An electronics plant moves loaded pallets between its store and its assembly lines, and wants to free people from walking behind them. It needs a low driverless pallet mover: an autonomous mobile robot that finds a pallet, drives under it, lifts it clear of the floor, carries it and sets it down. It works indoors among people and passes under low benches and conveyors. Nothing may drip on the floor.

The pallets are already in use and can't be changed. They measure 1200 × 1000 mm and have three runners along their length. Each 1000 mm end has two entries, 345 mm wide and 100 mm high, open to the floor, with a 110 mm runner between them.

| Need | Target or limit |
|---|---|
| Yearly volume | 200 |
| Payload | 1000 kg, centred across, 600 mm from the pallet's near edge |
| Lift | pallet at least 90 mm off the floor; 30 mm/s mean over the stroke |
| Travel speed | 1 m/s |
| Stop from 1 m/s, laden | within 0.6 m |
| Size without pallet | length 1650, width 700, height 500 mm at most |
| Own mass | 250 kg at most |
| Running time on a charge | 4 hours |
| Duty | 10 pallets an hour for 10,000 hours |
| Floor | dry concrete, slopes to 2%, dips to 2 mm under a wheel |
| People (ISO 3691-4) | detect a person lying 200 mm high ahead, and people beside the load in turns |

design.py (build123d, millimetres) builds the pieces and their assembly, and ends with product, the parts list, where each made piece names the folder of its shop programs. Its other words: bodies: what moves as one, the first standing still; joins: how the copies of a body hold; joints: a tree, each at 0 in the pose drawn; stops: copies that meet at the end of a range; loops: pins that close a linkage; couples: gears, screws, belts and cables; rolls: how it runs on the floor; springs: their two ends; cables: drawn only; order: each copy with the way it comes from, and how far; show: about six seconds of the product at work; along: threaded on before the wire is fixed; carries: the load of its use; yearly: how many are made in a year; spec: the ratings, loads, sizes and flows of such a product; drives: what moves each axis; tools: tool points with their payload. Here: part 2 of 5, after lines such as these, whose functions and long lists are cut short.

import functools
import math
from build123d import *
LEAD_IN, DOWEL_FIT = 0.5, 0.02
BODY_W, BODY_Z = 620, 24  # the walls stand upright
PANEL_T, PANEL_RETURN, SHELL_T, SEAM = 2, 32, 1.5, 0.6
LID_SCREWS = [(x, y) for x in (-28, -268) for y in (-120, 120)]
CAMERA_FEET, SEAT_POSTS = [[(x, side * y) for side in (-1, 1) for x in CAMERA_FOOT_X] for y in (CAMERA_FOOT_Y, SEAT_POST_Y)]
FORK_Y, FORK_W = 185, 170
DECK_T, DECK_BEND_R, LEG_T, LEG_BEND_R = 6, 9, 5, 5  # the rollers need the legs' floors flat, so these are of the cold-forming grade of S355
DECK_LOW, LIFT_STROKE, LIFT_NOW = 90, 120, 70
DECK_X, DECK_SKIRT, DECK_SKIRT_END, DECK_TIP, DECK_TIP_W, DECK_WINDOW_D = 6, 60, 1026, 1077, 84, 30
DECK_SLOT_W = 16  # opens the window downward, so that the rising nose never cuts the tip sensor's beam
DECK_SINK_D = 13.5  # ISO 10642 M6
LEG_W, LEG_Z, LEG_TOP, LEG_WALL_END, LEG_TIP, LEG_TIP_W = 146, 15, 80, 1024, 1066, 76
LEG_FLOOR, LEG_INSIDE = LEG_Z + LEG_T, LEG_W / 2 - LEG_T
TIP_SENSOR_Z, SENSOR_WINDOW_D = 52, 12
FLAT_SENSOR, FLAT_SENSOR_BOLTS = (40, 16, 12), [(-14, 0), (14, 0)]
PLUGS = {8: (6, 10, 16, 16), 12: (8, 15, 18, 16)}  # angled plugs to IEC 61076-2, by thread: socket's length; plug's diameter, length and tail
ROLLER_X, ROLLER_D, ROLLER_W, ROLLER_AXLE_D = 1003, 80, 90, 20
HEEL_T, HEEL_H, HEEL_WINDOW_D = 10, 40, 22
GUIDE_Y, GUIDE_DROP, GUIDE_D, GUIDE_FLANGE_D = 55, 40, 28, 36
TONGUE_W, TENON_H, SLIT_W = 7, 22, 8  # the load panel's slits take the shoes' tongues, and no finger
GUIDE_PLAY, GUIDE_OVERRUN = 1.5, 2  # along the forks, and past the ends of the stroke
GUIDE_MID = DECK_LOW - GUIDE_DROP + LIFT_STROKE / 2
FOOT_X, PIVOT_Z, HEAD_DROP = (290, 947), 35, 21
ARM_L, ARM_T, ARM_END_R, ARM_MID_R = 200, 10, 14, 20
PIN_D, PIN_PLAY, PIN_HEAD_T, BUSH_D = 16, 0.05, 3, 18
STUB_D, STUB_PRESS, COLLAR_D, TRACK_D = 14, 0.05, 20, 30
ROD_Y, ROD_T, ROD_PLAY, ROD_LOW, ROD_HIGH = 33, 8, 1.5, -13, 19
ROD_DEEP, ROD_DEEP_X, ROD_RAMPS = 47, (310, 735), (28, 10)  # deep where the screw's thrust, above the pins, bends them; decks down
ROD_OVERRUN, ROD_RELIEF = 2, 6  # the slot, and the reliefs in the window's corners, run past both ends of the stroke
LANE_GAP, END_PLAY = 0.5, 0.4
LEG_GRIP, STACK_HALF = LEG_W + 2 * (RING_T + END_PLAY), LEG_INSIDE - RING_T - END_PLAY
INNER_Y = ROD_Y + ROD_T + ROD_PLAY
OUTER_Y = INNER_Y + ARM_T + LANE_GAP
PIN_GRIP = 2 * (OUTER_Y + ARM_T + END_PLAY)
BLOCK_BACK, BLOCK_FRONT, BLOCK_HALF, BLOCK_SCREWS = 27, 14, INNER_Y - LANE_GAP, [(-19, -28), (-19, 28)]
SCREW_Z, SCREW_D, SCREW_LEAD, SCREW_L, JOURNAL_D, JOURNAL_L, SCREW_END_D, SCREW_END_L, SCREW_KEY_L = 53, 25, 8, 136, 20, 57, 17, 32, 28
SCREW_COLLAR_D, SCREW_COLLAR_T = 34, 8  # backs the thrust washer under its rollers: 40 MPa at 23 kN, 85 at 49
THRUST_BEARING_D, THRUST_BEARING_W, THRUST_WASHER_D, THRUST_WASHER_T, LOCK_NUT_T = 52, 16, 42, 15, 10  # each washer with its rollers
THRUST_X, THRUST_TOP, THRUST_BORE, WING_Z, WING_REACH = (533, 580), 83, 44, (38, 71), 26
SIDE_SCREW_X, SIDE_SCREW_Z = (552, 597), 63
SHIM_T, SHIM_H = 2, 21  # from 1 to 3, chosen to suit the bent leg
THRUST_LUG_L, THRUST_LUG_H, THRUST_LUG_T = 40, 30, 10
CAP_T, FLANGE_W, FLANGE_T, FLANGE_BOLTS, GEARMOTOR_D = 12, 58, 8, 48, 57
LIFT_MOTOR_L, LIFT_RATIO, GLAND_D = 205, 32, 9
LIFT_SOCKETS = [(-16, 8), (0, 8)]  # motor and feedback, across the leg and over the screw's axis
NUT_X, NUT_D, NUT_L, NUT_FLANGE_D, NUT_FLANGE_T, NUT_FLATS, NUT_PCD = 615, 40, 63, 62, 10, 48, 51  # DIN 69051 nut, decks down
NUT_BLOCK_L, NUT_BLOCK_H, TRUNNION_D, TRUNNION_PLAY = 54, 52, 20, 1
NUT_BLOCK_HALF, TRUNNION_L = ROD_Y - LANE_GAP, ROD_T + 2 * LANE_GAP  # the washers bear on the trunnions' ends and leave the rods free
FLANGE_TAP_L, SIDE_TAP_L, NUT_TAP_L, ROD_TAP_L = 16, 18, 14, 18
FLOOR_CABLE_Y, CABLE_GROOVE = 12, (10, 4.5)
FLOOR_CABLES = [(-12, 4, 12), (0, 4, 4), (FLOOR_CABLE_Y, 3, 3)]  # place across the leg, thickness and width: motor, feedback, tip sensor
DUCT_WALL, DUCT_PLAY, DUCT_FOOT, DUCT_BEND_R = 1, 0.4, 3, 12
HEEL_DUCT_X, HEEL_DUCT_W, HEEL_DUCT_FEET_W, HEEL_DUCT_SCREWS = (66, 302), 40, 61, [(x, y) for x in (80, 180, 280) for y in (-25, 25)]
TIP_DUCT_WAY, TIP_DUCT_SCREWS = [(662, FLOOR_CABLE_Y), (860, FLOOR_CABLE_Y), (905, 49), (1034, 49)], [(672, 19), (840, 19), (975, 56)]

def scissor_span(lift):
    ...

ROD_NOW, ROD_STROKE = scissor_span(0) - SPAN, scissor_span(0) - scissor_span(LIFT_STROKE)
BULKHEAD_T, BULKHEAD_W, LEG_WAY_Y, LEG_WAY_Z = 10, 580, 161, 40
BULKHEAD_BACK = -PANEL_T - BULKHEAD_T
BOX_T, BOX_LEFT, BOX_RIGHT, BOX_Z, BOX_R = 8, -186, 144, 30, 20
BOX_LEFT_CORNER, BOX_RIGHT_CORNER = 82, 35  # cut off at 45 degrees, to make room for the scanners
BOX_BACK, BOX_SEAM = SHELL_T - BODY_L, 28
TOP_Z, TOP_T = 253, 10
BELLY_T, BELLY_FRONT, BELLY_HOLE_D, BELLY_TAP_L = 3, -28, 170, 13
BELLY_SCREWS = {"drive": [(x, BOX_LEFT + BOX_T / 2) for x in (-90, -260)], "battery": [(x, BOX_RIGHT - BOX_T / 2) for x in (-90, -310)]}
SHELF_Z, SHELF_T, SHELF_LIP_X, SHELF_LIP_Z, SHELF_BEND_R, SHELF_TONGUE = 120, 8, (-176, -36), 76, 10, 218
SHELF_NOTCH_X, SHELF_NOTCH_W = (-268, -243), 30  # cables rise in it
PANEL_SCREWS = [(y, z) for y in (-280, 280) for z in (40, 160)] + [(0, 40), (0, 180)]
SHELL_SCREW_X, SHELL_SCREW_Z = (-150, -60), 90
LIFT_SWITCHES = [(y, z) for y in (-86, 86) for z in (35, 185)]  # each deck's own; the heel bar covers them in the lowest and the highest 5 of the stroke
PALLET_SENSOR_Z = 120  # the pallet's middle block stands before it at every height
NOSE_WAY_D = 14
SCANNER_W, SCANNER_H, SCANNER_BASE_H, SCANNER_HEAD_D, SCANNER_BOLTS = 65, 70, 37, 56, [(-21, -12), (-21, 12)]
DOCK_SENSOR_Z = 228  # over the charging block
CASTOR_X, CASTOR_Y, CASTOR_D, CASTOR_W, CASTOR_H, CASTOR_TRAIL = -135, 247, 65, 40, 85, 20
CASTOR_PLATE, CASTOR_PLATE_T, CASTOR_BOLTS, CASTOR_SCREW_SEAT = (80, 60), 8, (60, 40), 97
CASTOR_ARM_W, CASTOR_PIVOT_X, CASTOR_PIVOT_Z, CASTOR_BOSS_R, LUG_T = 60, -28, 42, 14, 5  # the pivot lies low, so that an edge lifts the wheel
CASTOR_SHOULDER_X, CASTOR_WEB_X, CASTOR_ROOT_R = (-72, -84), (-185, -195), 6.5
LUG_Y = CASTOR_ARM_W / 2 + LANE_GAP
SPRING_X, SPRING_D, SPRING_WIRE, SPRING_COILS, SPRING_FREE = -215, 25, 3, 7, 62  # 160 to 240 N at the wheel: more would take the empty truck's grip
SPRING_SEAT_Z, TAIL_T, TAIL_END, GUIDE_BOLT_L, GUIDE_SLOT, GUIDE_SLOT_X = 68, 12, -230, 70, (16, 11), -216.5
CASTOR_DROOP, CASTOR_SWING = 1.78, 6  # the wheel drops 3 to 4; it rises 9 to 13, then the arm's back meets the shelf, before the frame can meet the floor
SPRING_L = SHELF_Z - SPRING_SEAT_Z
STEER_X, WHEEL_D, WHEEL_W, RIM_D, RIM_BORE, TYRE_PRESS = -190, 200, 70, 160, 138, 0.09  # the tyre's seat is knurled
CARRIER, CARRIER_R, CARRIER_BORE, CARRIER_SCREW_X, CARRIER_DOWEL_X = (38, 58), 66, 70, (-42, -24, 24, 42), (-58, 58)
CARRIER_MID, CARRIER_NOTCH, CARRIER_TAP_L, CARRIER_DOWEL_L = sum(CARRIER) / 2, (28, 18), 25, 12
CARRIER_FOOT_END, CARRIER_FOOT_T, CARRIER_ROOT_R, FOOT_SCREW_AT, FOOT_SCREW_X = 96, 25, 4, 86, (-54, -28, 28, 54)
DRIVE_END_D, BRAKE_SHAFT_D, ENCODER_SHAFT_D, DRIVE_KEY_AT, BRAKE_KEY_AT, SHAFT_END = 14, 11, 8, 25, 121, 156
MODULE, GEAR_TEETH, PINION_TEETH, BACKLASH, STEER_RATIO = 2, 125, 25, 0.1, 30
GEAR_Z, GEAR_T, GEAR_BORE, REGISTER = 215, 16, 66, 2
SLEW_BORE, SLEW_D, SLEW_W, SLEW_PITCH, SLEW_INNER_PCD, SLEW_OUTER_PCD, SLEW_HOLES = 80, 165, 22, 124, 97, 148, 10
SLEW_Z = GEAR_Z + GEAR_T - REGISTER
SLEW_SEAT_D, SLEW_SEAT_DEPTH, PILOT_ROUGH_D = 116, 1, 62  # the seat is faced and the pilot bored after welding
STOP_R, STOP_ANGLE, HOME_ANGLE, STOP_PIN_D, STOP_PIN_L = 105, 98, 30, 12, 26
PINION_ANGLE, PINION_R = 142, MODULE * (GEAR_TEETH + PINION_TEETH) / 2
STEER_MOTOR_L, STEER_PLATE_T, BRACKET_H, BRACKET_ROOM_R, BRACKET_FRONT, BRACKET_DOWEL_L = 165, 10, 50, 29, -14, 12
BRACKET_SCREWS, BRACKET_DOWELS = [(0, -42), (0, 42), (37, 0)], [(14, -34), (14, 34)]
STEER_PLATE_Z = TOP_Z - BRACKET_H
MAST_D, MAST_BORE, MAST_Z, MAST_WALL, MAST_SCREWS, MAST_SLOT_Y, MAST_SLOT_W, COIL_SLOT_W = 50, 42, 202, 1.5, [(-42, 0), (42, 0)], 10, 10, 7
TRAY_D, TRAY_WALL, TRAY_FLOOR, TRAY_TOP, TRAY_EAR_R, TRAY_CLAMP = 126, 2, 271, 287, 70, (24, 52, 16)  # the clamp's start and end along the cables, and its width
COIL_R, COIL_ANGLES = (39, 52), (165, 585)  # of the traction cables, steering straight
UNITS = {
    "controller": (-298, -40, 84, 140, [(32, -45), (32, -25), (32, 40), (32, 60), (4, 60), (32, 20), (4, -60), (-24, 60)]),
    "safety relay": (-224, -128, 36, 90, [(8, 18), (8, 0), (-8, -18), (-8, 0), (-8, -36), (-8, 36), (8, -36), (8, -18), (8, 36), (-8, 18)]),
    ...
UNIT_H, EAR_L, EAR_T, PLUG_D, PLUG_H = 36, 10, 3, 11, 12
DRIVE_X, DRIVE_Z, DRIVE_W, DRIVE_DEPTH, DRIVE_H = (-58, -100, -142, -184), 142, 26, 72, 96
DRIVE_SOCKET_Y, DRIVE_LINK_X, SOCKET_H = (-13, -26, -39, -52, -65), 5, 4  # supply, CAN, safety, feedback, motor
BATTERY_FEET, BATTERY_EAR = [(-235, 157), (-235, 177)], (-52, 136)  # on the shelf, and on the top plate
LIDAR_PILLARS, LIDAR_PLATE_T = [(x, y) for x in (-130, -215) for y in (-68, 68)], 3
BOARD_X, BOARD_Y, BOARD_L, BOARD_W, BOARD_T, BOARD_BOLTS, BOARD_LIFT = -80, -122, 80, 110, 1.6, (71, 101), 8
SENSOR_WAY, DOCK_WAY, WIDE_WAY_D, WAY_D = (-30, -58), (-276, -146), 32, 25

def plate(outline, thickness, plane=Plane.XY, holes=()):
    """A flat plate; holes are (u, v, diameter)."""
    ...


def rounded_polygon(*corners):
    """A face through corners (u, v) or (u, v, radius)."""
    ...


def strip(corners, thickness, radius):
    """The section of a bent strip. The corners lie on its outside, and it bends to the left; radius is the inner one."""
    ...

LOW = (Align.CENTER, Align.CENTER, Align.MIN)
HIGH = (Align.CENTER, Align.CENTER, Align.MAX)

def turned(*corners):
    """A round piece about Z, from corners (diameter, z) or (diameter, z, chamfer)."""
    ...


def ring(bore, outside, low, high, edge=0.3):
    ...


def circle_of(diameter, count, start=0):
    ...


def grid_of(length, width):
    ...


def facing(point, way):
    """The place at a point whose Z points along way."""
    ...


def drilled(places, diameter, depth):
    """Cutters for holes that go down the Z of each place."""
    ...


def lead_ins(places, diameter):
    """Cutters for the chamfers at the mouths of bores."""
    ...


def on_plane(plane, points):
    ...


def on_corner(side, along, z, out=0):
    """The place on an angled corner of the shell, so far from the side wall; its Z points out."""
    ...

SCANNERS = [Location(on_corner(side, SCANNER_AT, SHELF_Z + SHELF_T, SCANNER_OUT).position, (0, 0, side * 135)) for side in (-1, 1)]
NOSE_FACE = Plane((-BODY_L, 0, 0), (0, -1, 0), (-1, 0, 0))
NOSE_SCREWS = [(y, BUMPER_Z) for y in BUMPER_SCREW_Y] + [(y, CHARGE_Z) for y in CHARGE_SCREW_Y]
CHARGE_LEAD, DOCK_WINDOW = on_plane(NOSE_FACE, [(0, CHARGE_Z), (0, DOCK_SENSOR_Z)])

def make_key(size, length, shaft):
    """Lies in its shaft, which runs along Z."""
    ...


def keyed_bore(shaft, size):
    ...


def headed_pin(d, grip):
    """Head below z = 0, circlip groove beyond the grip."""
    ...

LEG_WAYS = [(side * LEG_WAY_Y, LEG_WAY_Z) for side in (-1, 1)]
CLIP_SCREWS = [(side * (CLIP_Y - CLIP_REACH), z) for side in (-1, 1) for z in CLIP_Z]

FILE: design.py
def make_bulkhead():
    """Outside the legs its lower edge rises, to clear the floor when the truck leans on a castor."""
    side = [(FORK_Y + LEG_W / 2, LEG_Z, 0), (BULKHEAD_W / 2, BODY_Z + 2, 8), (BULKHEAD_W / 2, TOP_Z, 8)]
    length, width, _ = FLAT_SENSOR
    with BuildPart() as bulkhead:
        with BuildSketch(Plane.YZ.offset(BULKHEAD_BACK)):
            add(rounded_polygon(*side, *[(-y, z, r) for y, z, r in side[::-1]]))
            with Locations((-GUIDE_Y, GUIDE_MID), (GUIDE_Y, GUIDE_MID)):
                SlotOverall(LIFT_STROKE + GUIDE_D + 2 * GUIDE_OVERRUN, GUIDE_D + 0.4, rotation=90, mode=Mode.SUBTRACT)
            with Locations(*LEG_WAYS):
                Circle(WAY_D / 2, mode=Mode.SUBTRACT)
            with Locations((0, PALLET_SENSOR_Z - length / 2 - 2)):  # the pallet sensor, and its lead above it
                RectangleRounded(width + 4, length + 22, 3, align=(Align.CENTER, Align.MIN), mode=Mode.SUBTRACT)
            with Locations(*LIFT_SWITCHES):
                Circle(6, mode=Mode.SUBTRACT)
            with Locations(*PANEL_SCREWS):
                Circle(3, mode=Mode.SUBTRACT)
            with Locations(*CLIP_SCREWS):
                Circle(2, mode=Mode.SUBTRACT)
        extrude(amount=BULKHEAD_T)
    return bulkhead.part


def box_plan(front, inset=0, radius=0):
    """The corners of the wheel box's outside, from the far side round the nose."""
    back, left, right = BOX_BACK + inset, BOX_LEFT + inset, BOX_RIGHT - inset
    bends = [(back + BOX_RIGHT_CORNER, right), (back, right - BOX_RIGHT_CORNER), (back, left + BOX_LEFT_CORNER), (back + BOX_LEFT_CORNER, left)]
    return [(front, right), *[(*bend, radius) for bend in bends], (front, left)]


BOX_PLAN = [corner[:2] for corner in box_plan(BULKHEAD_BACK)]
DOCK_SCREWS = [facing((BOX_BACK, u, DOCK_SENSOR_Z), (-1, 0, 0)) for u, _ in FLAT_SENSOR_BOLTS]
SENSOR_SINK_D = 6.8  # ISO 10642 M3
# cable ways: for the far leg, the steering motor, both legs and the charging pads
BOX_WAYS = {WIDE_WAY_D: [facing((-38, BOX_RIGHT, 54), (0, 1, 0)), facing((-272, BOX_RIGHT, 70), (0, 1, 0))],
            WAY_D: [facing((-29.5, BOX_LEFT, 200), (0, -1, 0)), facing((-290, BOX_RIGHT, 180), (0, 1, 0))]}
BELLY_TAPS = {wall: [facing((*p, BOX_Z), (0, 0, -1)) for p in points] for wall, points in BELLY_SCREWS.items()}
DRIVE_SCREWS = [(x, z) for x in DRIVE_X for z in (DRIVE_Z - EAR_L / 2 - 0.5, DRIVE_Z + DRIVE_H + SOCKET_H + EAR_L / 2 - 1)]


def box_half(plan):
    """The wheel box is too deep for the brake in one piece; its halves are butt welded in the nose."""
    with BuildPart(mode=Mode.PRIVATE) as half:
        extrude(Pos(0, 0, BOX_Z) * strip(plan, BOX_T, BOX_R), amount=TOP_Z - BOX_Z)
        for d, places in BOX_WAYS.items():
            add(drilled(places, d, BOX_T), mode=Mode.SUBTRACT)
        add(drilled(on_plane(Plane.XZ.offset(-BOX_LEFT), DRIVE_SCREWS), 4, BOX_T), mode=Mode.SUBTRACT)
        add(drilled(on_plane(NOSE_FACE.offset(-SHELL_T), NOSE_SCREWS), 5, BOX_T), mode=Mode.SUBTRACT)
        add(drilled([CHARGE_LEAD], NOSE_WAY_D, SHELL_T + BOX_T) + drilled([DOCK_WINDOW], SENSOR_WINDOW_D, SHELL_T + BOX_T), mode=Mode.SUBTRACT)
        with Locations(*DOCK_SCREWS):
            CounterSinkHole(1.7, SENSOR_SINK_D / 2, BOX_T, 90)
        add(drilled(BELLY_TAPS["drive"] + BELLY_TAPS["battery"], 4, BELLY_TAP_L), mode=Mode.SUBTRACT)
    return half.part


def make_drive_wall():
    return box_half([(BOX_BACK, BOX_SEAM), *BOX_PLAN[3:]])


def make_battery_wall():
    return box_half([*BOX_PLAN[:3], (BOX_BACK, BOX_SEAM)])


def make_belly_plate():
    """Keeps hands and litter from the steering gears."""
    left, right, radius = BOX_LEFT - 2, BOX_RIGHT + 2, BOX_R + BOX_T
    outline = rounded_polygon((BELLY_FRONT, right, 4), (BOX_BACK + BOX_RIGHT_CORNER, right, radius), (BOX_BACK, right - BOX_RIGHT_CORNER, radius),
                              (BOX_BACK, left + BOX_LEFT_CORNER, radius), (BOX_BACK + BOX_LEFT_CORNER, left, radius), (BELLY_FRONT, left, 4))
    return plate(outline, BELLY_T, Plane.XY.offset(BOX_Z - BELLY_T), [(STEER_X, 0, BELLY_HOLE_D)] + [(*p, 4.5) for points in BELLY_SCREWS.values() for p in points])


def about_steering(radius, angle):
    return STEER_X + radius * math.cos(math.radians(angle)), radius * math.sin(math.radians(angle))


def unit_screws(name):
    x, y, _, width, _ = UNITS[name]
    reach = width / 2 + EAR_L / 2
    return [(x - UNITS[name][2] / 2 - EAR_L / 2, y), (x + UNITS[name][2] / 2 + EAR_L / 2, y)] if name == "radio" else [(x, y - reach), (x, y + reach)]


PINION_PLACE = Location((*about_steering(PINION_R, PINION_ANGLE), 0), (0, 0, PINION_ANGLE))
BRACKET_TAPS, BRACKET_SEATS = [[tuple((PINION_PLACE * Pos(*p)).position)[:2] for p in points] for points in (BRACKET_SCREWS, BRACKET_DOWELS)]
TRAY_SCREWS = circle_of(2 * TRAY_EAR_R, 2, 135)
SLEW_SCREWS = [(STEER_X + x, y) for x, y in circle_of(SLEW_INNER_PCD, SLEW_HOLES)]
STOP_PINS = [about_steering(STOP_R, side * STOP_ANGLE) for side in (-1, 1)]
UNIT_SCREWS = [p for name in UNITS for p in unit_screws(name)] + [(STEER_X + x, y) for x, y in TRAY_SCREWS]
BOARD_SCREWS = [(BOARD_X + x, BOARD_Y + y) for x, y in grid_of(*BOARD_BOLTS)]
STEER_SWITCHES = [about_steering(STOP_R, angle) for angle in (HOME_ANGLE, 0)]  # home and straight ahead; both see the gear's stop pin
TOP_TAPS = {3: BOARD_SCREWS, 4: UNIT_SCREWS, 5: LID_SCREWS + SEAT_POSTS + LIDAR_PILLARS, 6: BRACKET_TAPS + [BATTERY_EAR], 12: STEER_SWITCHES}
SLEW_SEAT = facing((STEER_X, 0, TOP_Z + SLEW_SEAT_DEPTH), (0, 0, -1))


def top_plate_blank():
    holes = [(*p, d) for d, points in TOP_TAPS.items() for p in points] + [(*p, 5.5) for p in SLEW_SCREWS] + [(*p, STOP_PIN_D - DOWEL_FIT) for p in STOP_PINS] + [(*p, 5 + DOWEL_FIT) for p in BRACKET_SEATS]
    return plate(rounded_polygon(*box_plan(-PANEL_T - 3, 1, BOX_R + 4)), TOP_T, Plane.XY.offset(TOP_Z), holes + [(STEER_X, 0, PILOT_ROUGH_D), (*SENSOR_WAY, WAY_D), (*DOCK_WAY, WAY_D)])


def make_top_plate():
    with BuildPart() as top:
        add(top_plate_blank())
        with Locations(SLEW_SEAT):
            Cylinder(SLEW_SEAT_D / 2, SLEW_SEAT_DEPTH, align=LOW, mode=Mode.SUBTRACT)
        add(drilled([SLEW_SEAT], GEAR_BORE, TOP_T) + lead_ins([SLEW_SEAT], GEAR_BORE), mode=Mode.SUBTRACT)
    return top.part


def shelf(side):
    """A shelf, drawn on the +Y side, from the wheel box out to the shell; a tongue between the box's cut corner and the shell carries the scanner."""
    outer, top, inner = BODY_W / 2 - SHELL_T, SHELF_Z + SHELF_T, BOX_RIGHT if side > 0 else -BOX_LEFT
    (back, front), (notch_back, notch_front) = SHELF_LIP_X, SHELF_NOTCH_X
    flat, (tip_x, tip_y, _) = outer - SHELF_T - SHELF_BEND_R - 4, on_corner(1, SHELF_TONGUE, 0, -5).position
    tongue = [(tip_x + flat - tip_y, flat), (tip_x, tip_y, 3), (tip_x + tip_y, 0)]
    with BuildPart(mode=Mode.PRIVATE) as part:
        extrude(Plane.YZ.offset(tip_x) * strip([(outer, SHELF_LIP_Z), (outer, top), (0, top)], SHELF_T, SHELF_BEND_R), amount=BULKHEAD_BACK - tip_x)
        with BuildSketch():
            add(rounded_polygon((BULKHEAD_BACK, 0), (BULKHEAD_BACK, flat), (front, flat, 3), (front, BODY_W), (back, BODY_W), (back, flat, 3), *tongue))
            add(rounded_polygon(*[(x, side * y, *radius) for x, y, *radius in box_plan(0, 0, BOX_R + BOX_T)]), mode=Mode.SUBTRACT)
            with Locations(((notch_back + notch_front) / 2, inner)):
                RectangleRounded(notch_front - notch_back, 2 * SHELF_NOTCH_W, 5, mode=Mode.SUBTRACT)
        extrude(amount=TOP_Z, mode=Mode.INTERSECT)
        add(drilled([facing((x, outer, SHELL_SCREW_Z), (0, 1, 0)) for x in SHELL_SCREW_X], 5, SHELF_T), mode=Mode.SUBTRACT)
        add(drilled([Pos(SPRING_X, CASTOR_Y, top)], 8, SHELF_T) + drilled([SCANNERS[1] * Pos(*p) for p in SCANNER_BOLTS], 5.5, SHELF_T), mode=Mode.SUBTRACT)
    return part.part


def make_battery_shelf():
    with BuildPart() as part:
        add(shelf(1))
        add(drilled(on_plane(Plane.XY.offset(SHELF_Z + SHELF_T), BATTERY_FEET), 6, SHELF_T), mode=Mode.SUBTRACT)
    return part.part


def make_drive_shelf():
    return mirror(shelf(-1), Plane.XZ)


def make_castor_lug():
    low, back = CASTOR_PIVOT_Z - CASTOR_BOSS_R - 2, CASTOR_PIVOT_X - CASTOR_BOSS_R - 2
    outline = rounded_polygon((BULKHEAD_BACK, low), (BULKHEAD_BACK, SHELF_Z), (back - 20, SHELF_Z), (back, low, 12))
    return plate(outline, LUG_T, Plane.XZ.offset(-LUG_T / 2), [(CASTOR_PIVOT_X, CASTOR_PIVOT_Z, PIN_D + 0.2)])


def castor_arm_back(x):
    """The height of the arm's back, which lies flat on the shelf at the end of its swing."""
    swing = math.radians(CASTOR_SWING)
    return CASTOR_PIVOT_Z + (SHELF_Z - CASTOR_PIVOT_Z - (CASTOR_PIVOT_X - x) * math.sin(swing)) / math.cos(swing)


def castor_arm_side():
    """A bridge over the castor, from the pivot's boss to the tail that seats the spring."""
    (shoulder, throat), (web, back) = CASTOR_SHOULDER_X, CASTOR_WEB_X
    front, low, tail = CASTOR_PIVOT_X + CASTOR_BOSS_R, CASTOR_PIVOT_Z - CASTOR_BOSS_R, SPRING_SEAT_Z - TAIL_T
    return Plane.XZ * rounded_polygon((front, low, 12), (front, CASTOR_PIVOT_Z + 10, 20), (shoulder, castor_arm_back(shoulder), 15), (back, castor_arm_back(back), 2), (back, SPRING_SEAT_Z, CASTOR_ROOT_R), (TAIL_END, SPRING_SEAT_Z, 2),
                                      (TAIL_END, tail, 2), (web, tail, 5), (web, CASTOR_H, CASTOR_ROOT_R), (throat, CASTOR_H, CASTOR_ROOT_R), (CASTOR_PIVOT_X - CASTOR_BOSS_R, low, CASTOR_BOSS_R))


CASTOR_SCREWS = [(CASTOR_X + x, y, CASTOR_SCREW_SEAT) for x, y in grid_of(*CASTOR_BOLTS)]
CASTOR_ARM_EYES = [facing((CASTOR_PIVOT_X, side * CASTOR_ARM_W / 2, CASTOR_PIVOT_Z), (0, side, 0)) for side in (-1, 1)]


def make_castor_arm():
    with BuildPart() as arm:
        extrude(castor_arm_side(), amount=CASTOR_ARM_W / 2, both=True)
        with Locations(*CASTOR_SCREWS):
            Cylinder(4.5, CASTOR_SCREW_SEAT - CASTOR_H, align=HIGH, mode=Mode.SUBTRACT)
            Cylinder(7, SHELF_Z - CASTOR_SCREW_SEAT, align=LOW, mode=Mode.SUBTRACT)
        add(drilled(CASTOR_ARM_EYES[:1], BUSH_D, CASTOR_ARM_W), mode=Mode.SUBTRACT)
        add(lead_ins(CASTOR_ARM_EYES, BUSH_D), mode=Mode.SUBTRACT)
        with BuildSketch(Plane.XY.offset(SPRING_SEAT_Z)):
            with Locations((GUIDE_SLOT_X, 0)):
                SlotOverall(*GUIDE_SLOT)
        extrude(amount=-TAIL_T, mode=Mode.SUBTRACT)
    return arm.part


CASTOR_GRIP = 2 * (LUG_Y + LUG_T + END_PLAY)


def make_castor_pin():
    return headed_pin(PIN_D, CASTOR_GRIP)


def make_castor_spring():
    with BuildPart() as spring:
        Cylinder(SPRING_D / 2, SPRING_L, align=LOW)
        Cylinder(SPRING_D / 2 - SPRING_WIRE, SPRING_L, align=LOW, mode=Mode.SUBTRACT)
    return spring.part


def make_castor_plate():
    under = -CASTOR_PLATE_T
    with BuildPart() as top:
        with BuildSketch():
            RectangleRounded(*CASTOR_PLATE, 6)
            with GridLocations(*CASTOR_BOLTS, 2, 2):
                Circle(4, mode=Mode.SUBTRACT)
        extrude(amount=under)
        add(turned((0, under), (16, under), (16, -15.2), (26, -15.2), (26, -17.5), (0, -17.5)))
    return top.part


def make_castor_fork():
    axle_z = CASTOR_D / 2 - CASTOR_H
    with BuildPart() as fork:
        add(ring(16.2, 56, -15, -8.1))
        for side in (-1, 1):
            leg = rounded_polygon((11, -13), (-11, -13), (-CASTOR_TRAIL - 16, axle_z - 10, 9), (-CASTOR_TRAIL + 10, axle_z - 10, 9))
            extrude(Plane.XZ.offset(side * (CASTOR_W / 2 + 3)) * leg, amount=2, both=True)
        with Locations(Location((-CASTOR_TRAIL, 0, axle_z), (90, 0, 0))):
            Cylinder(5, CASTOR_W + 16)
    return fork.part


def make_castor_wheel():
    half = CASTOR_W / 2
    side = [(10.1, half + 0.8), (18, half + 0.8), (18, half - 2), (48, half - 2), (48, half), (CASTOR_D, half, 3)]
    return turned(*[(d, -z, *edge) for d, z, *edge in side], *side[::-1])


# ---- Legs and decks, about the fork's centre line


def nose_plan(root, width, tip, tip_width):
    return [(root, -width / 2), (tip, -tip_width / 2), (tip, tip_width / 2), (root, width / 2)]


DUCT_TAPS = [Pos(*p, LEG_FLOOR) for p in HEEL_DUCT_SCREWS + TIP_DUCT_SCREWS]
LEG_SEATS = {PIN_D: [facing((x, -LEG_W / 2, PIVOT_Z), (0, -1, 0)) for x in FOOT_X], ROLLER_AXLE_D: [facing((ROLLER_X, -LEG_W / 2, ROLLER_D / 2), (0, -1, 0))]}


def make_leg():
    half = LEG_W / 2
    with BuildPart() as leg:
        section = strip([(-half, LEG_TOP), (-half, LEG_Z), (half, LEG_Z), (half, LEG_TOP)], LEG_T, LEG_BEND_R)
        extrude(Plane.YZ.offset(-PANEL_T) * section, amount=LEG_WALL_END + PANEL_T)
        with BuildSketch(Plane.XY.offset(LEG_Z)):  # open floor for the load roller
            with Locations((LEG_WALL_END, 0)):
                RectangleRounded(2 * (LEG_WALL_END - ROLLER_X + ROLLER_D / 2 - 1), ROLLER_W + 4, 3)
        extrude(amount=LEG_T, mode=Mode.SUBTRACT)
        with BuildSketch(Plane.XZ):
            with Locations(*[(x, SIDE_SCREW_Z) for x in SIDE_SCREW_X]):
                Circle(4.5)
        extrude(amount=half, both=True, mode=Mode.SUBTRACT)
        for d, places in LEG_SEATS.items():
            add(drilled(places, d, LEG_W), mode=Mode.SUBTRACT)
            add(lead_ins(places, d), mode=Mode.SUBTRACT)
        add(drilled(DUCT_TAPS, 4, LEG_T), mode=Mode.SUBTRACT)
    return leg.part


def make_thrust_lug():
    """Welded to the leg's wall, level with the ball screw, whose thrust it takes."""
    half = THRUST_LUG_H / 2
    return plate(rounded_polygon((0, -half), (0, half), (-THRUST_LUG_L, half, 5), (-THRUST_LUG_L, -half, 5)), THRUST_LUG_T)


def make_heel_duct():
    """Open underneath, it is screwed down over the three cables on the leg's floor, under the heel scissor's pins."""
    start, end = HEEL_DUCT_X
    with BuildPart() as duct:
        with BuildSketch(Plane.YZ.offset(start)):
            Rectangle(HEEL_DUCT_FEET_W, DUCT_FOOT, align=(Align.CENTER, Align.MIN))
            Rectangle(HEEL_DUCT_W, FLOOR_CABLES[0][1] + DUCT_PLAY + DUCT_WALL, align=(Align.CENTER, Align.MIN))
            for y, thick, wide in FLOOR_CABLES:
                with Locations((y, 0)):
                    RectangleRounded(wide + DUCT_PLAY, 2 * (thick + DUCT_PLAY), 1, mode=Mode.SUBTRACT)
        extrude(amount=end - start)
        add(drilled([Pos(*p, DUCT_FOOT) for p in HEEL_DUCT_SCREWS], 4.5, DUCT_FOOT), mode=Mode.SUBTRACT)
    return duct.part


def make_tip_duct():
    """Open underneath, it is screwed down over the tip sensor's cable under the nut and the tip scissor, and past the load roller."""
    room = FLOOR_CABLES[2][1] + DUCT_PLAY
    mouth = Plane.YZ.offset(TIP_DUCT_WAY[0][0]) * Pos(FLOOR_CABLE_Y, 0)
    with BuildPart() as duct:
        with BuildLine() as way:
            FilletPolyline(*TIP_DUCT_WAY, radius=DUCT_BEND_R)
        with BuildSketch(mouth):
            Rectangle(room + 2 * DUCT_WALL, room + DUCT_WALL, align=(Align.CENTER, Align.MIN))
        sweep(path=way.line)
        with Locations(*TIP_DUCT_SCREWS):
            Cylinder(6, DUCT_FOOT, align=LOW)
            Cylinder(2.25, DUCT_FOOT, align=LOW, mode=Mode.SUBTRACT)
        with BuildSketch(mouth):
            Rectangle(room, 2 * room)
        sweep(path=way.line, mode=Mode.SUBTRACT)
    return duct.part


def nose(wall_end, width, tip, tip_width, low, high, thickness, radius):
    """A bent strip whose ends meet the inner edges of the channel's walls."""
    slant = math.atan2((width - tip_width) / 2, tip - wall_end)
    root, span = wall_end + thickness * math.sin(slant), width - 2 * thickness * (1 - math.cos(slant))
    return extrude(Pos(0, 0, low) * strip(nose_plan(root, span, tip, tip_width), thickness, radius), amount=high - low, mode=Mode.PRIVATE)


TIP_SCREWS = [facing((LEG_TIP, u, TIP_SENSOR_Z), (1, 0, 0)) for u, _ in FLAT_SENSOR_BOLTS]


def make_leg_nose():
    with BuildPart() as part:
        add(nose(LEG_WALL_END, LEG_W, LEG_TIP, LEG_TIP_W, LEG_FLOOR + LEG_BEND_R, LEG_TOP, LEG_T, LEG_BEND_R))
        add(drilled([facing((LEG_TIP, 0, TIP_SENSOR_Z), (1, 0, 0))], SENSOR_WINDOW_D, LEG_T), mode=Mode.SUBTRACT)
        with Locations(*TIP_SCREWS):
            CounterSinkHole(1.7, SENSOR_SINK_D / 2, LEG_T, 90)
    return part.part


DECK_SCREWS = [(foot + x, y) for foot in FOOT_X for x, y in BLOCK_SCREWS]


def make_deck():
    """Its top lies at z = 0."""
    half, flat = FORK_W / 2, FORK_W / 2 - DECK_T - DECK_BEND_R - 1
    along = (half - flat) / (half - DECK_TIP_W / 2) * (DECK_TIP - DECK_SKIRT_END)
    with BuildPart() as deck:
        section = strip([(half, -DECK_SKIRT), (half, 0), (-half, 0), (-half, -DECK_SKIRT)], DECK_T, DECK_BEND_R)
        extrude(Plane.YZ.offset(DECK_X) * section, amount=DECK_SKIRT_END - DECK_X)
        tip = [(DECK_SKIRT_END, flat, 0), (DECK_SKIRT_END + along, flat, 4), (DECK_TIP - 1, DECK_TIP_W / 2, 10)]
        extrude(rounded_polygon(*tip, *[(x, -y, r) for x, y, r in tip[::-1]]), amount=-DECK_T)
        with Locations(*DECK_SCREWS):
            CounterSinkHole(3.3, DECK_SINK_D / 2, counter_sink_angle=90)
    return deck.part


def make_deck_nose():
    with BuildPart() as part:
        add(nose(DECK_SKIRT_END, FORK_W, DECK_TIP, DECK_TIP_W, -DECK_SKIRT, -DECK_T, DECK_T, DECK_BEND_R))
        with BuildSketch(Plane.YZ.offset(DECK_TIP)):
            with Locations((0, TIP_SENSOR_Z + 2 - DECK_LOW)):
                Circle(DECK_WINDOW_D / 2)
                Rectangle(DECK_SLOT_W, DECK_SKIRT, align=(Align.CENTER, Align.MAX))
        extrude(amount=-DECK_T, mode=Mode.SUBTRACT)
    return part.part


def make_heel_bar():
    with BuildPart() as bar:
        with BuildSketch(Plane.YZ.offset(DECK_X)):
            with Locations((0, -DECK_SKIRT)):
                Rectangle(2 * FORK_Y - FORK_W, HEEL_H, align=(Align.CENTER, Align.MIN))
            with Locations((-GUIDE_Y, -GUIDE_DROP), (GUIDE_Y, -GUIDE_DROP)):
                Rectangle(TONGUE_W + 0.2, TENON_H + 0.2, mode=Mode.SUBTRACT)
            with Locations((0, -GUIDE_DROP)):  # the pallet sensor looks through it
                Circle(HEEL_WINDOW_D / 2, mode=Mode.SUBTRACT)
        extrude(amount=HEEL_T)
    return bar.part


TENON_L, TONGUE_L, SHOE_TAP_L = HEEL_T - 0.5, DECK_X + PANEL_T + GUIDE_PLAY, 15


def shoe_blank():
    """The heel bar's back lies at z = 0."""
    neck = DECK_X - BULKHEAD_BACK + GUIDE_PLAY
    return turned((0, -TENON_L), (GUIDE_D, -TENON_L), (GUIDE_D, neck), (GUIDE_FLANGE_D, neck), (GUIDE_FLANGE_D, neck + 4, 0.5), (0, neck + 4))

def make_guide_shoe():
    with BuildPart() as shoe:
        add(shoe_blank())
        for level, high in ((TONGUE_L, GUIDE_FLANGE_D), (0, TENON_H)):
            with BuildSketch(Plane.XY.offset(level)):
                Circle(GUIDE_FLANGE_D)
                Rectangle(TONGUE_W, high, mode=Mode.SUBTRACT)
            extrude(amount=-level - TENON_L, mode=Mode.SUBTRACT)
        add(drilled([facing((0, 0, -TENON_L), (0, 0, -1))], 4, SHOE_TAP_L), mode=Mode.SUBTRACT)
    return shoe.part


def make_shoe_washer():
    return ring(4.3, 16, 0, 1.5, 0.2)


def make_load_roller():
    half = ROLLER_W / 2
    seat = 46.99  # 47 K7, for 6204 bearings
    return turned((seat, -half, 0.5), (ROLLER_D, -half, 2), (ROLLER_D, half, 2), (seat, half, 0.5), (seat, half - 14), (41, half - 14), (41, 14 - half), (seat, 14 - half))


def make_roller_axle():
    return headed_pin(ROLLER_AXLE_D, LEG_GRIP)


def make_roller_spacer():
    """Its rim stands on the leg's floor, and holds it in line for the axle."""
    bore, rim, length = ROLLER_AXLE_D + 0.2, ROLLER_D - 2 * LEG_FLOOR - 0.4, STACK_HALF - ROLLER_W / 2
    return turned((bore, 0, 0.5), (26, 0, 0.3), (26, 11), (rim, 11, 0.5), (rim, 17, 0.5), (26, 17), (26, length, 0.3), (bore, length, 0.5))


# ---- Scissors


def arm_outline():
    lean = math.asin((ARM_MID_R - ARM_END_R) / (ARM_L / 2))
    sin, cos = math.sin(lean), math.cos(lean)
    with BuildSketch(mode=Mode.PRIVATE) as outline:
        with BuildLine():
            a = ThreePointArc((-ARM_END_R * sin, -ARM_END_R * cos), (-ARM_END_R, 0), (-ARM_END_R * sin, ARM_END_R * cos))
            b = ThreePointArc((ARM_L / 2 - ARM_MID_R * sin, ARM_MID_R * cos), (ARM_L / 2, ARM_MID_R), (ARM_L / 2 + ARM_MID_R * sin, ARM_MID_R * cos))
            c = ThreePointArc((ARM_L + ARM_END_R * sin, ARM_END_R * cos), (ARM_L + ARM_END_R, 0), (ARM_L + ARM_END_R * sin, -ARM_END_R * cos))
            d = ThreePointArc((ARM_L / 2 + ARM_MID_R * sin, -ARM_MID_R * cos), (ARM_L / 2, -ARM_MID_R), (ARM_L / 2 - ARM_MID_R * sin, -ARM_MID_R * cos))
            for first, second in ((a, b), (b, c), (c, d), (d, a)):
                Line(first @ 1, second @ 0)
        make_face()
    return outline.sketch


def make_scissor_arm():
    """Bushed at x = 0 and in the middle, pressed on a stub at the far end."""
    with BuildPart() as arm:
        extrude(arm_outline(), amount=ARM_T, dir=(0, 0, 1))
        with Locations((0, 0, ARM_T), (ARM_L / 2, 0, ARM_T)):
            CounterSinkHole(BUSH_D / 2, BUSH_D / 2 + LEAD_IN, counter_sink_angle=90)
        with Locations((ARM_L, 0, ARM_T)):
            CounterSinkHole(STUB_D / 2, STUB_D / 2 + LEAD_IN, counter_sink_angle=90)
    return arm.part


def make_scissor_pin():
    return headed_pin(PIN_D, PIN_GRIP)


def make_foot_pin():
    return headed_pin(PIN_D, LEG_GRIP)


FOOT_SPACER_T = STACK_HALF - OUTER_Y - ARM_T


def make_foot_spacer():
    """Pressed on the end of the foot's bush."""
    return ring(BUSH_D - 0.05, 24, 0, FOOT_SPACER_T)


def stub_axle(shoulder, collar=()):
    half = [*collar, (PIN_D - PIN_PLAY, shoulder), (STUB_D + STUB_PRESS, shoulder), (STUB_D + STUB_PRESS, shoulder + ARM_T, 0.6), (0, shoulder + ARM_T)]
    return turned(*[(d, -z, *edge) for d, z, *edge in half[::-1]], *half)


def make_head_pin():
    return stub_axle(INNER_Y)


def make_top_axle():
    return stub_axle(OUTER_Y, [(COLLAR_D, INNER_Y - END_PLAY), (PIN_D - PIN_PLAY, INNER_Y - END_PLAY)])


def make_track_roller():
    return ring(BUSH_D, TRACK_D, 0, ARM_T, 0.5)


def make_deck_block():
    top, half = HEAD_DROP - DECK_T, BLOCK_HALF
    with BuildPart() as block:
        extrude(Plane.XZ * rounded_polygon((-BLOCK_BACK, top), (-BLOCK_BACK, -ARM_END_R), (BLOCK_FRONT, -ARM_END_R), (BLOCK_FRONT, top)), amount=half, both=True)
        add(drilled([facing((0, half, 0), (0, 1, 0))], BUSH_D, 2 * half), mode=Mode.SUBTRACT)
        add(lead_ins([facing((0, side * half, 0), (0, side, 0)) for side in (-1, 1)], BUSH_D), mode=Mode.SUBTRACT)
        add(drilled([Pos(x, y, top) for x, y in BLOCK_SCREWS], 6, top + ARM_END_R), mode=Mode.SUBTRACT)
    return block.part


ROD_START = FOOT_X[0] - scissor_span(0)  # the first slider's pin, decks down
ROD_EYES = [Pos(x - FOOT_X[0], 0, ROD_T) for x in FOOT_X]
ROD_TRUNNION = Pos(NUT_X + NUT_BLOCK_L / 2 - ROD_START, SCREW_Z - PIVOT_Z, ROD_T)


def make_push_rod():
    """From the first slider's pin, at the origin, to the second's."""
    length, closed, open_ = FOOT_X[1] - FOOT_X[0], scissor_span(0), scissor_span(LIFT_STROKE)
    start, end = [x - ROD_START for x in ROD_DEEP_X]
    window, relief_pitch = THRUST_L + ROD_STROKE, WING_Z[1] - WING_Z[0] + 2 * ROD_PLAY - ROD_RELIEF
    with BuildPart() as rod:
        with BuildSketch():
            deep = [(end, ROD_HIGH, 6), (end - ROD_RAMPS[1], ROD_DEEP, 10), (start + ROD_RAMPS[0], ROD_DEEP, 20), (start, ROD_HIGH, 8)]
            add(rounded_polygon((-14, ROD_LOW, 10), (length + 14, ROD_LOW, 10), (length + 14, ROD_HIGH, 14), *deep, (-14, ROD_HIGH, 14)))
            with Locations(((closed + open_) / 2, 0)):  # runs on the first foot pin
                SlotOverall(ROD_STROKE + PIN_D + 2 * ROD_OVERRUN, PIN_D + 0.4, mode=Mode.SUBTRACT)
            with Locations((closed / 2, ROD_HIGH)):  # room for the centre pin
                Circle(11.5, mode=Mode.SUBTRACT)
            with Locations(((sum(THRUST_X) - ROD_STROKE) / 2 - ROD_START, sum(WING_Z) / 2 - PIVOT_Z)):  # window for the thrust block's wing; its ends are the lift's stops
                Rectangle(window, relief_pitch, mode=Mode.SUBTRACT)
                with GridLocations(0, relief_pitch, 1, 2):
                    SlotOverall(window + 2 * ROD_OVERRUN, ROD_RELIEF, mode=Mode.SUBTRACT)
        extrude(amount=ROD_T)
        add(drilled(ROD_EYES, PIN_D, ROD_T) + drilled([ROD_TRUNNION], TRUNNION_D + TRUNNION_PLAY, ROD_T), mode=Mode.SUBTRACT)
        add(lead_ins(ROD_EYES, PIN_D), mode=Mode.SUBTRACT)
    return rod.part


# ---- Lift drives: Z along the ball screw, X across the leg, Y up

NUT_HOLES = [circle_of(NUT_PCD, 8)[k] for k in (0, 1, 3, 4, 5, 7)]
FLANGE_HOLES = grid_of(FLANGE_BOLTS, FLANGE_BOLTS)
THRUST_L = THRUST_X[1] - THRUST_X[0]
JOURNAL_END, LOCK_NUT_AT = THRUST_WASHER_T - JOURNAL_L, -THRUST_BEARING_W - THRUST_WASHER_T
SCREW_KEY_AT = JOURNAL_END - SCREW_END_L / 2
THRUST_LEVELS = [z - SCREW_Z for z in (LEG_FLOOR, *WING_Z, THRUST_TOP)]  # floor, under and over the wings, top
THRUST_HALF, CORE_HALF, WING_LEAD_IN = LEG_INSIDE - SHIM_T, ROD_Y - ROD_PLAY, 1
THRUST_SIDE_TAPS = [facing((side * THRUST_HALF, SIDE_SCREW_Z - SCREW_Z, x - THRUST_X[1]), (side, 0, 0)) for side in (-1, 1) for x in SIDE_SCREW_X]
TRUNNIONS = [facing((side * (NUT_BLOCK_HALF + TRUNNION_L), 0, NUT_BLOCK_L / 2), (side, 0, 0)) for side in (-1, 1)]


def make_thrust_block():
    """The bearing's face lies at z = 0. The wings pass through the rods' windows, and reach forward outside the rods."""
    floor, under, over, top = THRUST_LEVELS
    side = [(CORE_HALF, floor), (CORE_HALF, under), (THRUST_HALF - WING_LEAD_IN, under), (THRUST_HALF, under + WING_LEAD_IN), (THRUST_HALF, over), (CORE_HALF, over), (CORE_HALF, top)]
    with BuildPart() as block:
        with BuildSketch(Plane.XY.offset(WING_REACH)):
            Polygon(*side, *[(-x, y) for x, y in side[::-1]], align=None)
            with Locations((FLOOR_CABLE_Y, floor)):
                Rectangle(*CABLE_GROOVE, align=(Align.CENTER, Align.MIN), mode=Mode.SUBTRACT)
            Circle(THRUST_BORE / 2, mode=Mode.SUBTRACT)
        extrude(amount=-WING_REACH - THRUST_L)
        Box(2 * INNER_Y, 2 * THRUST_TOP, WING_REACH, align=LOW, mode=Mode.SUBTRACT)
        Cylinder(THRUST_BEARING_D / 2, THRUST_BEARING_W, align=HIGH, mode=Mode.SUBTRACT)
        add(lead_ins([Pos()], THRUST_BEARING_D) + lead_ins([facing((0, 0, -THRUST_L), (0, 0, -1))], THRUST_BORE), mode=Mode.SUBTRACT)
        add(drilled([facing((x, y, z), (0, 0, way)) for z, way in ((0, 1), (-THRUST_L, -1)) for x, y in FLANGE_HOLES], 5, FLANGE_TAP_L), mode=Mode.SUBTRACT)
        add(drilled(THRUST_SIDE_TAPS, 8, SIDE_TAP_L), mode=Mode.SUBTRACT)
    return block.part


def make_side_shim():
    """Drops over the two side screws, between the wing and the leg's wall."""
    pitch = SIDE_SCREW_X[1] - SIDE_SCREW_X[0]
    with BuildPart() as shim:
        with BuildSketch():
            with Locations((0, WING_Z[1] - SIDE_SCREW_Z)):
                RectangleRounded(pitch + 18, SHIM_H, 1.5, align=(Align.CENTER, Align.MAX))
            with Locations((-pitch / 2, -SHIM_H / 2), (pitch / 2, -SHIM_H / 2)):
                SlotCenterToCenter(SHIM_H, 8.6, rotation=90, mode=Mode.SUBTRACT)
        extrude(amount=SHIM_T)
    return shim.part


def make_thrust_inner():
    """Both washers with their rollers, and the sleeve between them."""
    back, front = LOCK_NUT_AT, THRUST_WASHER_T
    return turned((JOURNAL_D, back, 0.3), (THRUST_WASHER_D, back, 0.3), (THRUST_WASHER_D, -THRUST_BEARING_W - 0.05), (25, -THRUST_BEARING_W - 0.05), (25, 0.05), (THRUST_WASHER_D, 0.05), (THRUST_WASHER_D, front, 0.3), (JOURNAL_D, front, 0.3))


def make_thrust_outer():
    return ring(25.1, THRUST_BEARING_D, -THRUST_BEARING_W, 0)


def make_bearing_cap():
    """Clamps the outer ring, and closes round the washer with a grease gap. With four screws of class 12.9 it takes the ball screw's pull at the lower stop."""
    outline = rounded_polygon(*[(a * CORE_HALF, b * FLANGE_W / 2, 4) for a, b in ((1, 1), (-1, 1), (-1, -1), (1, -1))])
    return plate(outline, CAP_T, holes=[(0, 0, THRUST_WASHER_D + 1)] + [(*p, 5.5) for p in FLANGE_HOLES])


def make_ball_screw():
    end, shoulder, start = JOURNAL_END - SCREW_END_L, THRUST_WASHER_T, THRUST_WASHER_T + SCREW_COLLAR_T
    collar = [(JOURNAL_D, shoulder), (SCREW_COLLAR_D, shoulder, 0.2), (SCREW_COLLAR_D, start, 1), (SCREW_D, start)]
    with BuildPart() as screw:
        add(turned((0, end), (SCREW_END_D, end, 0.5), (SCREW_END_D, JOURNAL_END), (JOURNAL_D, JOURNAL_END, 0.5), *collar, (SCREW_D, start + SCREW_L, 1), (0, start + SCREW_L)))
        add(Pos(0, 0, SCREW_KEY_AT) * make_key(5, SCREW_KEY_L, SCREW_END_D), mode=Mode.SUBTRACT)
    return screw.part


def make_ball_nut():
    with BuildPart() as nut:
        add(turned((SCREW_D + 0.1, -NUT_FLANGE_T), (NUT_FLANGE_D, -NUT_FLANGE_T), (NUT_FLANGE_D, 0), (NUT_D - 0.02, 0), (NUT_D - 0.02, NUT_L - NUT_FLANGE_T, 0.8), (SCREW_D + 0.1, NUT_L - NUT_FLANGE_T)))
        Box(2 * NUT_FLANGE_D, NUT_FLATS, 2 * NUT_L, mode=Mode.INTERSECT)
        add(drilled(on_plane(Plane.XY, NUT_HOLES), 6.6, NUT_FLANGE_T), mode=Mode.SUBTRACT)
    return nut.part


def make_nut_block():
    with BuildPart() as block:
        Box(2 * NUT_BLOCK_HALF, NUT_BLOCK_H, NUT_BLOCK_L, align=LOW)
        with Locations(*TRUNNIONS):
            Cylinder(TRUNNION_D / 2, TRUNNION_L, align=HIGH)
        Cylinder(NUT_D / 2, NUT_BLOCK_L, align=LOW, mode=Mode.SUBTRACT)
        add(lead_ins([facing((0, 0, 0), (0, 0, -1))], NUT_D), mode=Mode.SUBTRACT)
        add(drilled([facing((*p, 0), (0, 0, -1)) for p in NUT_HOLES], 6, NUT_TAP_L), mode=Mode.SUBTRACT)
        add(drilled(TRUNNIONS, 8, ROD_TAP_L), mode=Mode.SUBTRACT)
    return block.part


def make_rod_washer():
    return ring(8.4, 30, 0, 3, 0.2)


def make_lock_nut():
    with BuildPart() as nut:
        add(ring(JOURNAL_D, 32, LOCK_NUT_AT - LOCK_NUT_T, LOCK_NUT_AT, 0.5))
        with Locations((0, 0, LOCK_NUT_AT)):
            with PolarLocations(16, 4):
                Box(4, 4, LOCK_NUT_T, align=HIGH, mode=Mode.SUBTRACT)
    return nut.part


def gear_motor_case(length):
    """Its flange bears on z = 0; planetary box, then motor, then brake and encoder."""
    with BuildPart(mode=Mode.PRIVATE) as case:
        add(turned((0, -length), (GEARMOTOR_D - 3, -length, 2), (GEARMOTOR_D - 3, 30 - length), (GEARMOTOR_D, 30 - length), (GEARMOTOR_D, -80), (GEARMOTOR_D - 3, -80), (GEARMOTOR_D - 3, -72), (GEARMOTOR_D, -72), (GEARMOTOR_D, 0),
                   (THRUST_BORE - 0.03, 0), (THRUST_BORE - 0.03, 4, 0.5), (26.1, 4), (26.1, -26), (30.1, -26), (30.1, -32.1), (0, -32.1)))
        flange = rounded_polygon(*[(a * FLANGE_W / 2, b * FLANGE_W / 2, 4) for a, b in ((1, 1), (-1, 1), (-1, -1), (1, -1))])
        add(plate(flange, FLANGE_T, Plane.XY.offset(-FLANGE_T), [(0, 0, THRUST_BORE)] + [(*p, 5.5) for p in FLANGE_HOLES]))
    return case.part


OUTPUT_ROOT = [(26, -26.1), (30, -26.1), (30, -32), (0, -32)]


def make_lift_motor():
    with BuildPart() as case:
        add(gear_motor_case(LIFT_MOTOR_L))
        with Locations(*[(x, y, -LIFT_MOTOR_L) for x, y in LIFT_SOCKETS]):
            Cylinder(6, PLUGS[12][0], align=HIGH)
    return case.part


def make_lift_output():
    end = THRUST_L + JOURNAL_END - 1
    with BuildPart() as output:
        add(turned((0, end), (26, end, 0.5), *OUTPUT_ROOT))
        extrude(Pos(0, 0, end) * keyed_bore(SCREW_END_D, 5), amount=-SCREW_END_L, mode=Mode.SUBTRACT)
    return output.part


# ---- Steering

STEER_GLAND_Z = (64, 77)
PINION_AT = GEAR_Z - 1 - STEER_PLATE_Z
PINION_T, PINION_KEY_L = GEAR_T + 2, 16


def make_steer_motor():
    with BuildPart() as case:
        add(gear_motor_case(STEER_MOTOR_L))
        for z in STEER_GLAND_Z:
            with Locations(facing((0, SOCKET_H - GEARMOTOR_D / 2, z - STEER_PLATE_Z), (0, -1, 0))):
                Cylinder(GLAND_D / 2, 2 * SOCKET_H, align=LOW)
    return case.part


def make_steer_output():
    end = PINION_AT + PINION_T - 0.5
    with BuildPart() as output:
        add(turned((0, end - 12), (5, end - 12), (5, end), (DRIVE_END_D, end, 0.5), (DRIVE_END_D, PINION_AT), (26, PINION_AT), *OUTPUT_ROOT))
        add(Pos(0, 0, PINION_AT + PINION_T / 2) * make_key(5, PINION_KEY_L, DRIVE_END_D), mode=Mode.SUBTRACT)
    return output.part


def make_pinion_washer():
    return ring(5.3, 20, 0, 1.5, 0.2)


def bracket_outline():
    return rounded_polygon((-31, -31, 4), (-6, -50, 6), (6, -50, 6), (30, -30, 6), (45, -4, 6), (45, 4, 6), (30, 30, 6), (6, 50, 6), (-6, 50, 6), (-31, 31, 4))


def bracket_wall():
    """A horseshoe round the pinion, open toward the gear."""
    with BuildSketch(mode=Mode.PRIVATE) as wall:
        add(bracket_outline())
        with Locations((BRACKET_FRONT, 0)):
            Rectangle(BRACKET_H, 4 * BRACKET_H, align=(Align.MAX, Align.CENTER), mode=Mode.SUBTRACT)
        Circle(BRACKET_ROOM_R, mode=Mode.SUBTRACT)
        Rectangle(BRACKET_H, 2 * BRACKET_ROOM_R, align=(Align.MAX, Align.CENTER), mode=Mode.SUBTRACT)
    return wall.sketch.face()


BRACKET_TAP_L = 13


def make_steer_bracket():
    """Pilots the gear motor, and is dowelled to the top plate: that fixes the gears' centre distance."""
    top = Plane.XY.offset(BRACKET_H)
    with BuildPart() as bracket:
        add(plate(bracket_outline(), STEER_PLATE_T, holes=[(0, 0, THRUST_BORE)]))
        extrude(bracket_wall(), amount=BRACKET_H, dir=(0, 0, 1))
        add(lead_ins([facing((0, 0, 0), (0, 0, -1))], THRUST_BORE) + drilled([facing((*p, 0), (0, 0, -1)) for p in FLANGE_HOLES], 5, BRACKET_TAP_L), mode=Mode.SUBTRACT)
        add(drilled(on_plane(top, BRACKET_SCREWS), 6.6, BRACKET_H) + drilled(on_plane(top, BRACKET_DOWELS), 5 - DOWEL_FIT, BRACKET_DOWEL_L), mode=Mode.SUBTRACT)
    return bracket.part


def gear_outline(teeth):
    """Involute teeth of 20 degrees, a tooth on +X."""
    pitch = MODULE * teeth / 2
    base, root, tip = pitch * math.cos(math.radians(20)), pitch - 1.25 * MODULE, pitch + MODULE
    involute = lambda r: math.tan(math.acos(min(base / r, 1))) - math.acos(min(base / r, 1))
    half = lambda r: (math.pi * MODULE / 2 - BACKLASH) / (2 * pitch) + involute(pitch) - involute(r)
    at = lambda r, a: Vector(r * math.cos(a), r * math.sin(a))
    start, step, edges = max(base, root), 2 * math.pi / teeth, []
    for a in (k * step for k in range(teeth)):
        flank = (start, (start + tip) / 2, tip)
        for side in (-1, 1):
            edges.append(Edge.make_three_point_arc(*[at(r, a + side * half(r)) for r in flank]))
            if start > root:
                edges.append(Edge.make_line(at(root, a + side * half(start)), at(start, a + side * half(start))))
        edges.append(Edge.make_three_point_arc(at(tip, a - half(tip)), at(tip, a), at(tip, a + half(tip))))
        edges.append(Edge.make_three_point_arc(at(root, a + half(start)), at(root, a + step / 2), at(root, a + step - half(start))))
    face = Face(Wire(edges))
    return face if face.normal_at().Z > 0 else -face


def pinion_blank():
    outside = MODULE * (PINION_TEETH + 2)
    return turned((DRIVE_END_D, 0, LEAD_IN), (outside, 0), (outside, PINION_T), (DRIVE_END_D, PINION_T, LEAD_IN))


def make_pinion():
    with BuildPart() as pinion:
        add(pinion_blank())
        extrude(Pos(0, 0, -1) * gear_outline(PINION_TEETH), amount=PINION_T + 2, mode=Mode.INTERSECT)
        extrude(keyed_bore(DRIVE_END_D, 5), amount=PINION_T, mode=Mode.SUBTRACT)
    return pinion.part


def gear_blank():
    seat, outside = GEAR_T - REGISTER, MODULE * (GEAR_TEETH + 2)
    return turned((GEAR_BORE, 0, 2), (outside, 0), (outside, GEAR_T), (SLEW_D, GEAR_T, 0.5), (SLEW_D, seat), (SLEW_PITCH + 10, seat), (SLEW_PITCH + 10, seat - 1), (GEAR_BORE, seat - 1, 1))


CARRIER_SCREW_SEAT = 4.5


def make_steering_gear():
    with BuildPart() as gear:
        add(gear_blank())
        extrude(Pos(0, 0, -1) * gear_outline(GEAR_TEETH), amount=GEAR_T + 2, mode=Mode.INTERSECT)
        top = Plane.XY.offset(GEAR_T)
        add(drilled(on_plane(top, circle_of(SLEW_OUTER_PCD, SLEW_HOLES)), 5, GEAR_T), mode=Mode.SUBTRACT)
        add(drilled(on_plane(top, [(x, -FOOT_SCREW_AT) for x in FOOT_SCREW_X]), 8, GEAR_T) + drilled(on_plane(top, MAST_SCREWS), 4, GEAR_T), mode=Mode.SUBTRACT)
        add(drilled(on_plane(top, [(STOP_R, 0)]), STOP_PIN_D - DOWEL_FIT, GEAR_T), mode=Mode.SUBTRACT)
        add(drilled(on_plane(top, [(x, -CARRIER_MID - 4) for x in CARRIER_DOWEL_X]), 5 + DOWEL_FIT, GEAR_T), mode=Mode.SUBTRACT)
        with Locations(*[(x, -CARRIER_MID, GEAR_T) for x in CARRIER_SCREW_X]):
            CounterBoreHole(4.5, 7, GEAR_T - CARRIER_SCREW_SEAT)
    return gear.part


def make_slew_outer():
    race = SLEW_PITCH + 0.2
    with BuildPart() as outer:
        add(turned((race, 0), (SLEW_D, 0, 0.8), (SLEW_D, SLEW_W, 0.8), (race, SLEW_W), (race, SLEW_W / 2 + 6), (race + 12, SLEW_W / 2), (race, SLEW_W / 2 - 6)))
        with Locations(*[(*p, SLEW_W) for p in circle_of(SLEW_OUTER_PCD, SLEW_HOLES)]):
            CounterBoreHole(2.75, 4.75, 5.4)
    return outer.part


def make_slew_inner():
    with BuildPart() as inner:  # the crossed rollers are drawn as one ridge
        add(turned((SLEW_BORE, 0, 0.8), (SLEW_PITCH, 0), (SLEW_PITCH, SLEW_W / 2 - 6), (SLEW_PITCH + 12, SLEW_W / 2), (SLEW_PITCH, SLEW_W / 2 + 6), (SLEW_PITCH, SLEW_W), (SLEW_BORE, SLEW_W, 0.8)))
        add(drilled(on_plane(Plane.XY.offset(SLEW_W), circle_of(SLEW_INNER_PCD, SLEW_HOLES)), 5, SLEW_W), mode=Mode.SUBTRACT)
    return inner.part


SPIGOT_T = TOP_Z + SLEW_SEAT_DEPTH - SLEW_Z - SLEW_W


def spigot_blank():
    gap = SPIGOT_T
    return turned((56, -5, 1), (SLEW_BORE - 0.03, -5, 0.5), (SLEW_BORE - 0.03, 0), (110, 0), (110, gap), (GEAR_BORE - 0.04, gap), (GEAR_BORE - 0.04, gap + 6, 0.5), (56, gap + 6, 1))


def make_spigot_ring():
    with BuildPart() as spigot:
        add(spigot_blank())
        add(drilled(on_plane(Plane.XY.offset(SPIGOT_T), circle_of(SLEW_INNER_PCD, SLEW_HOLES)), 5.5, SPIGOT_T), mode=Mode.SUBTRACT)
    return spigot.part


def make_cable_mast():
    """Turns with the gear. It takes the traction cables over the tyre in a trough, and up through the bearing to a slot, where they are tied.
    The gear covers the trough, which passes a drive's plug beside the thinner cable."""
    wide, high = CARRIER_NOTCH[0] - 2, GEAR_Z - MAST_Z
    with BuildPart() as mast:
        with Locations((0, 0, MAST_Z)):
            Cylinder(MAST_D / 2, TRAY_TOP - MAST_Z, align=LOW)
            Box(wide, CARRIER[1], high, align=(Align.CENTER, Align.MAX, Align.MIN))
        with BuildSketch(Plane.XY.offset(GEAR_Z)):
            SlotCenterToCenter(2 * MAST_SCREWS[1][0], wide)
            with Locations(*MAST_SCREWS):
                Circle(2.25, mode=Mode.SUBTRACT)
        extrude(amount=-EAR_T)
        with Locations((0, 0, MAST_Z + MAST_WALL)):
            Cylinder(MAST_BORE / 2, TRAY_TOP, align=LOW, mode=Mode.SUBTRACT)
            Box(wide - 2 * MAST_WALL, CARRIER[1], high - MAST_WALL, align=(Align.CENTER, Align.MAX, Align.MIN), mode=Mode.SUBTRACT)
        with Locations((0, MAST_SLOT_Y + COIL_SLOT_W / 2, TRAY_FLOOR - 1)):
            Box(MAST_D, MAST_SLOT_W, TRAY_TOP, align=(Align.MAX, Align.MAX, Align.MIN), mode=Mode.SUBTRACT)
    return mast.part


COIL_EXIT = Rot(0, 0, COIL_ANGLES[1]) * Pos(COIL_R[1], 0)  # the cables leave along its Y
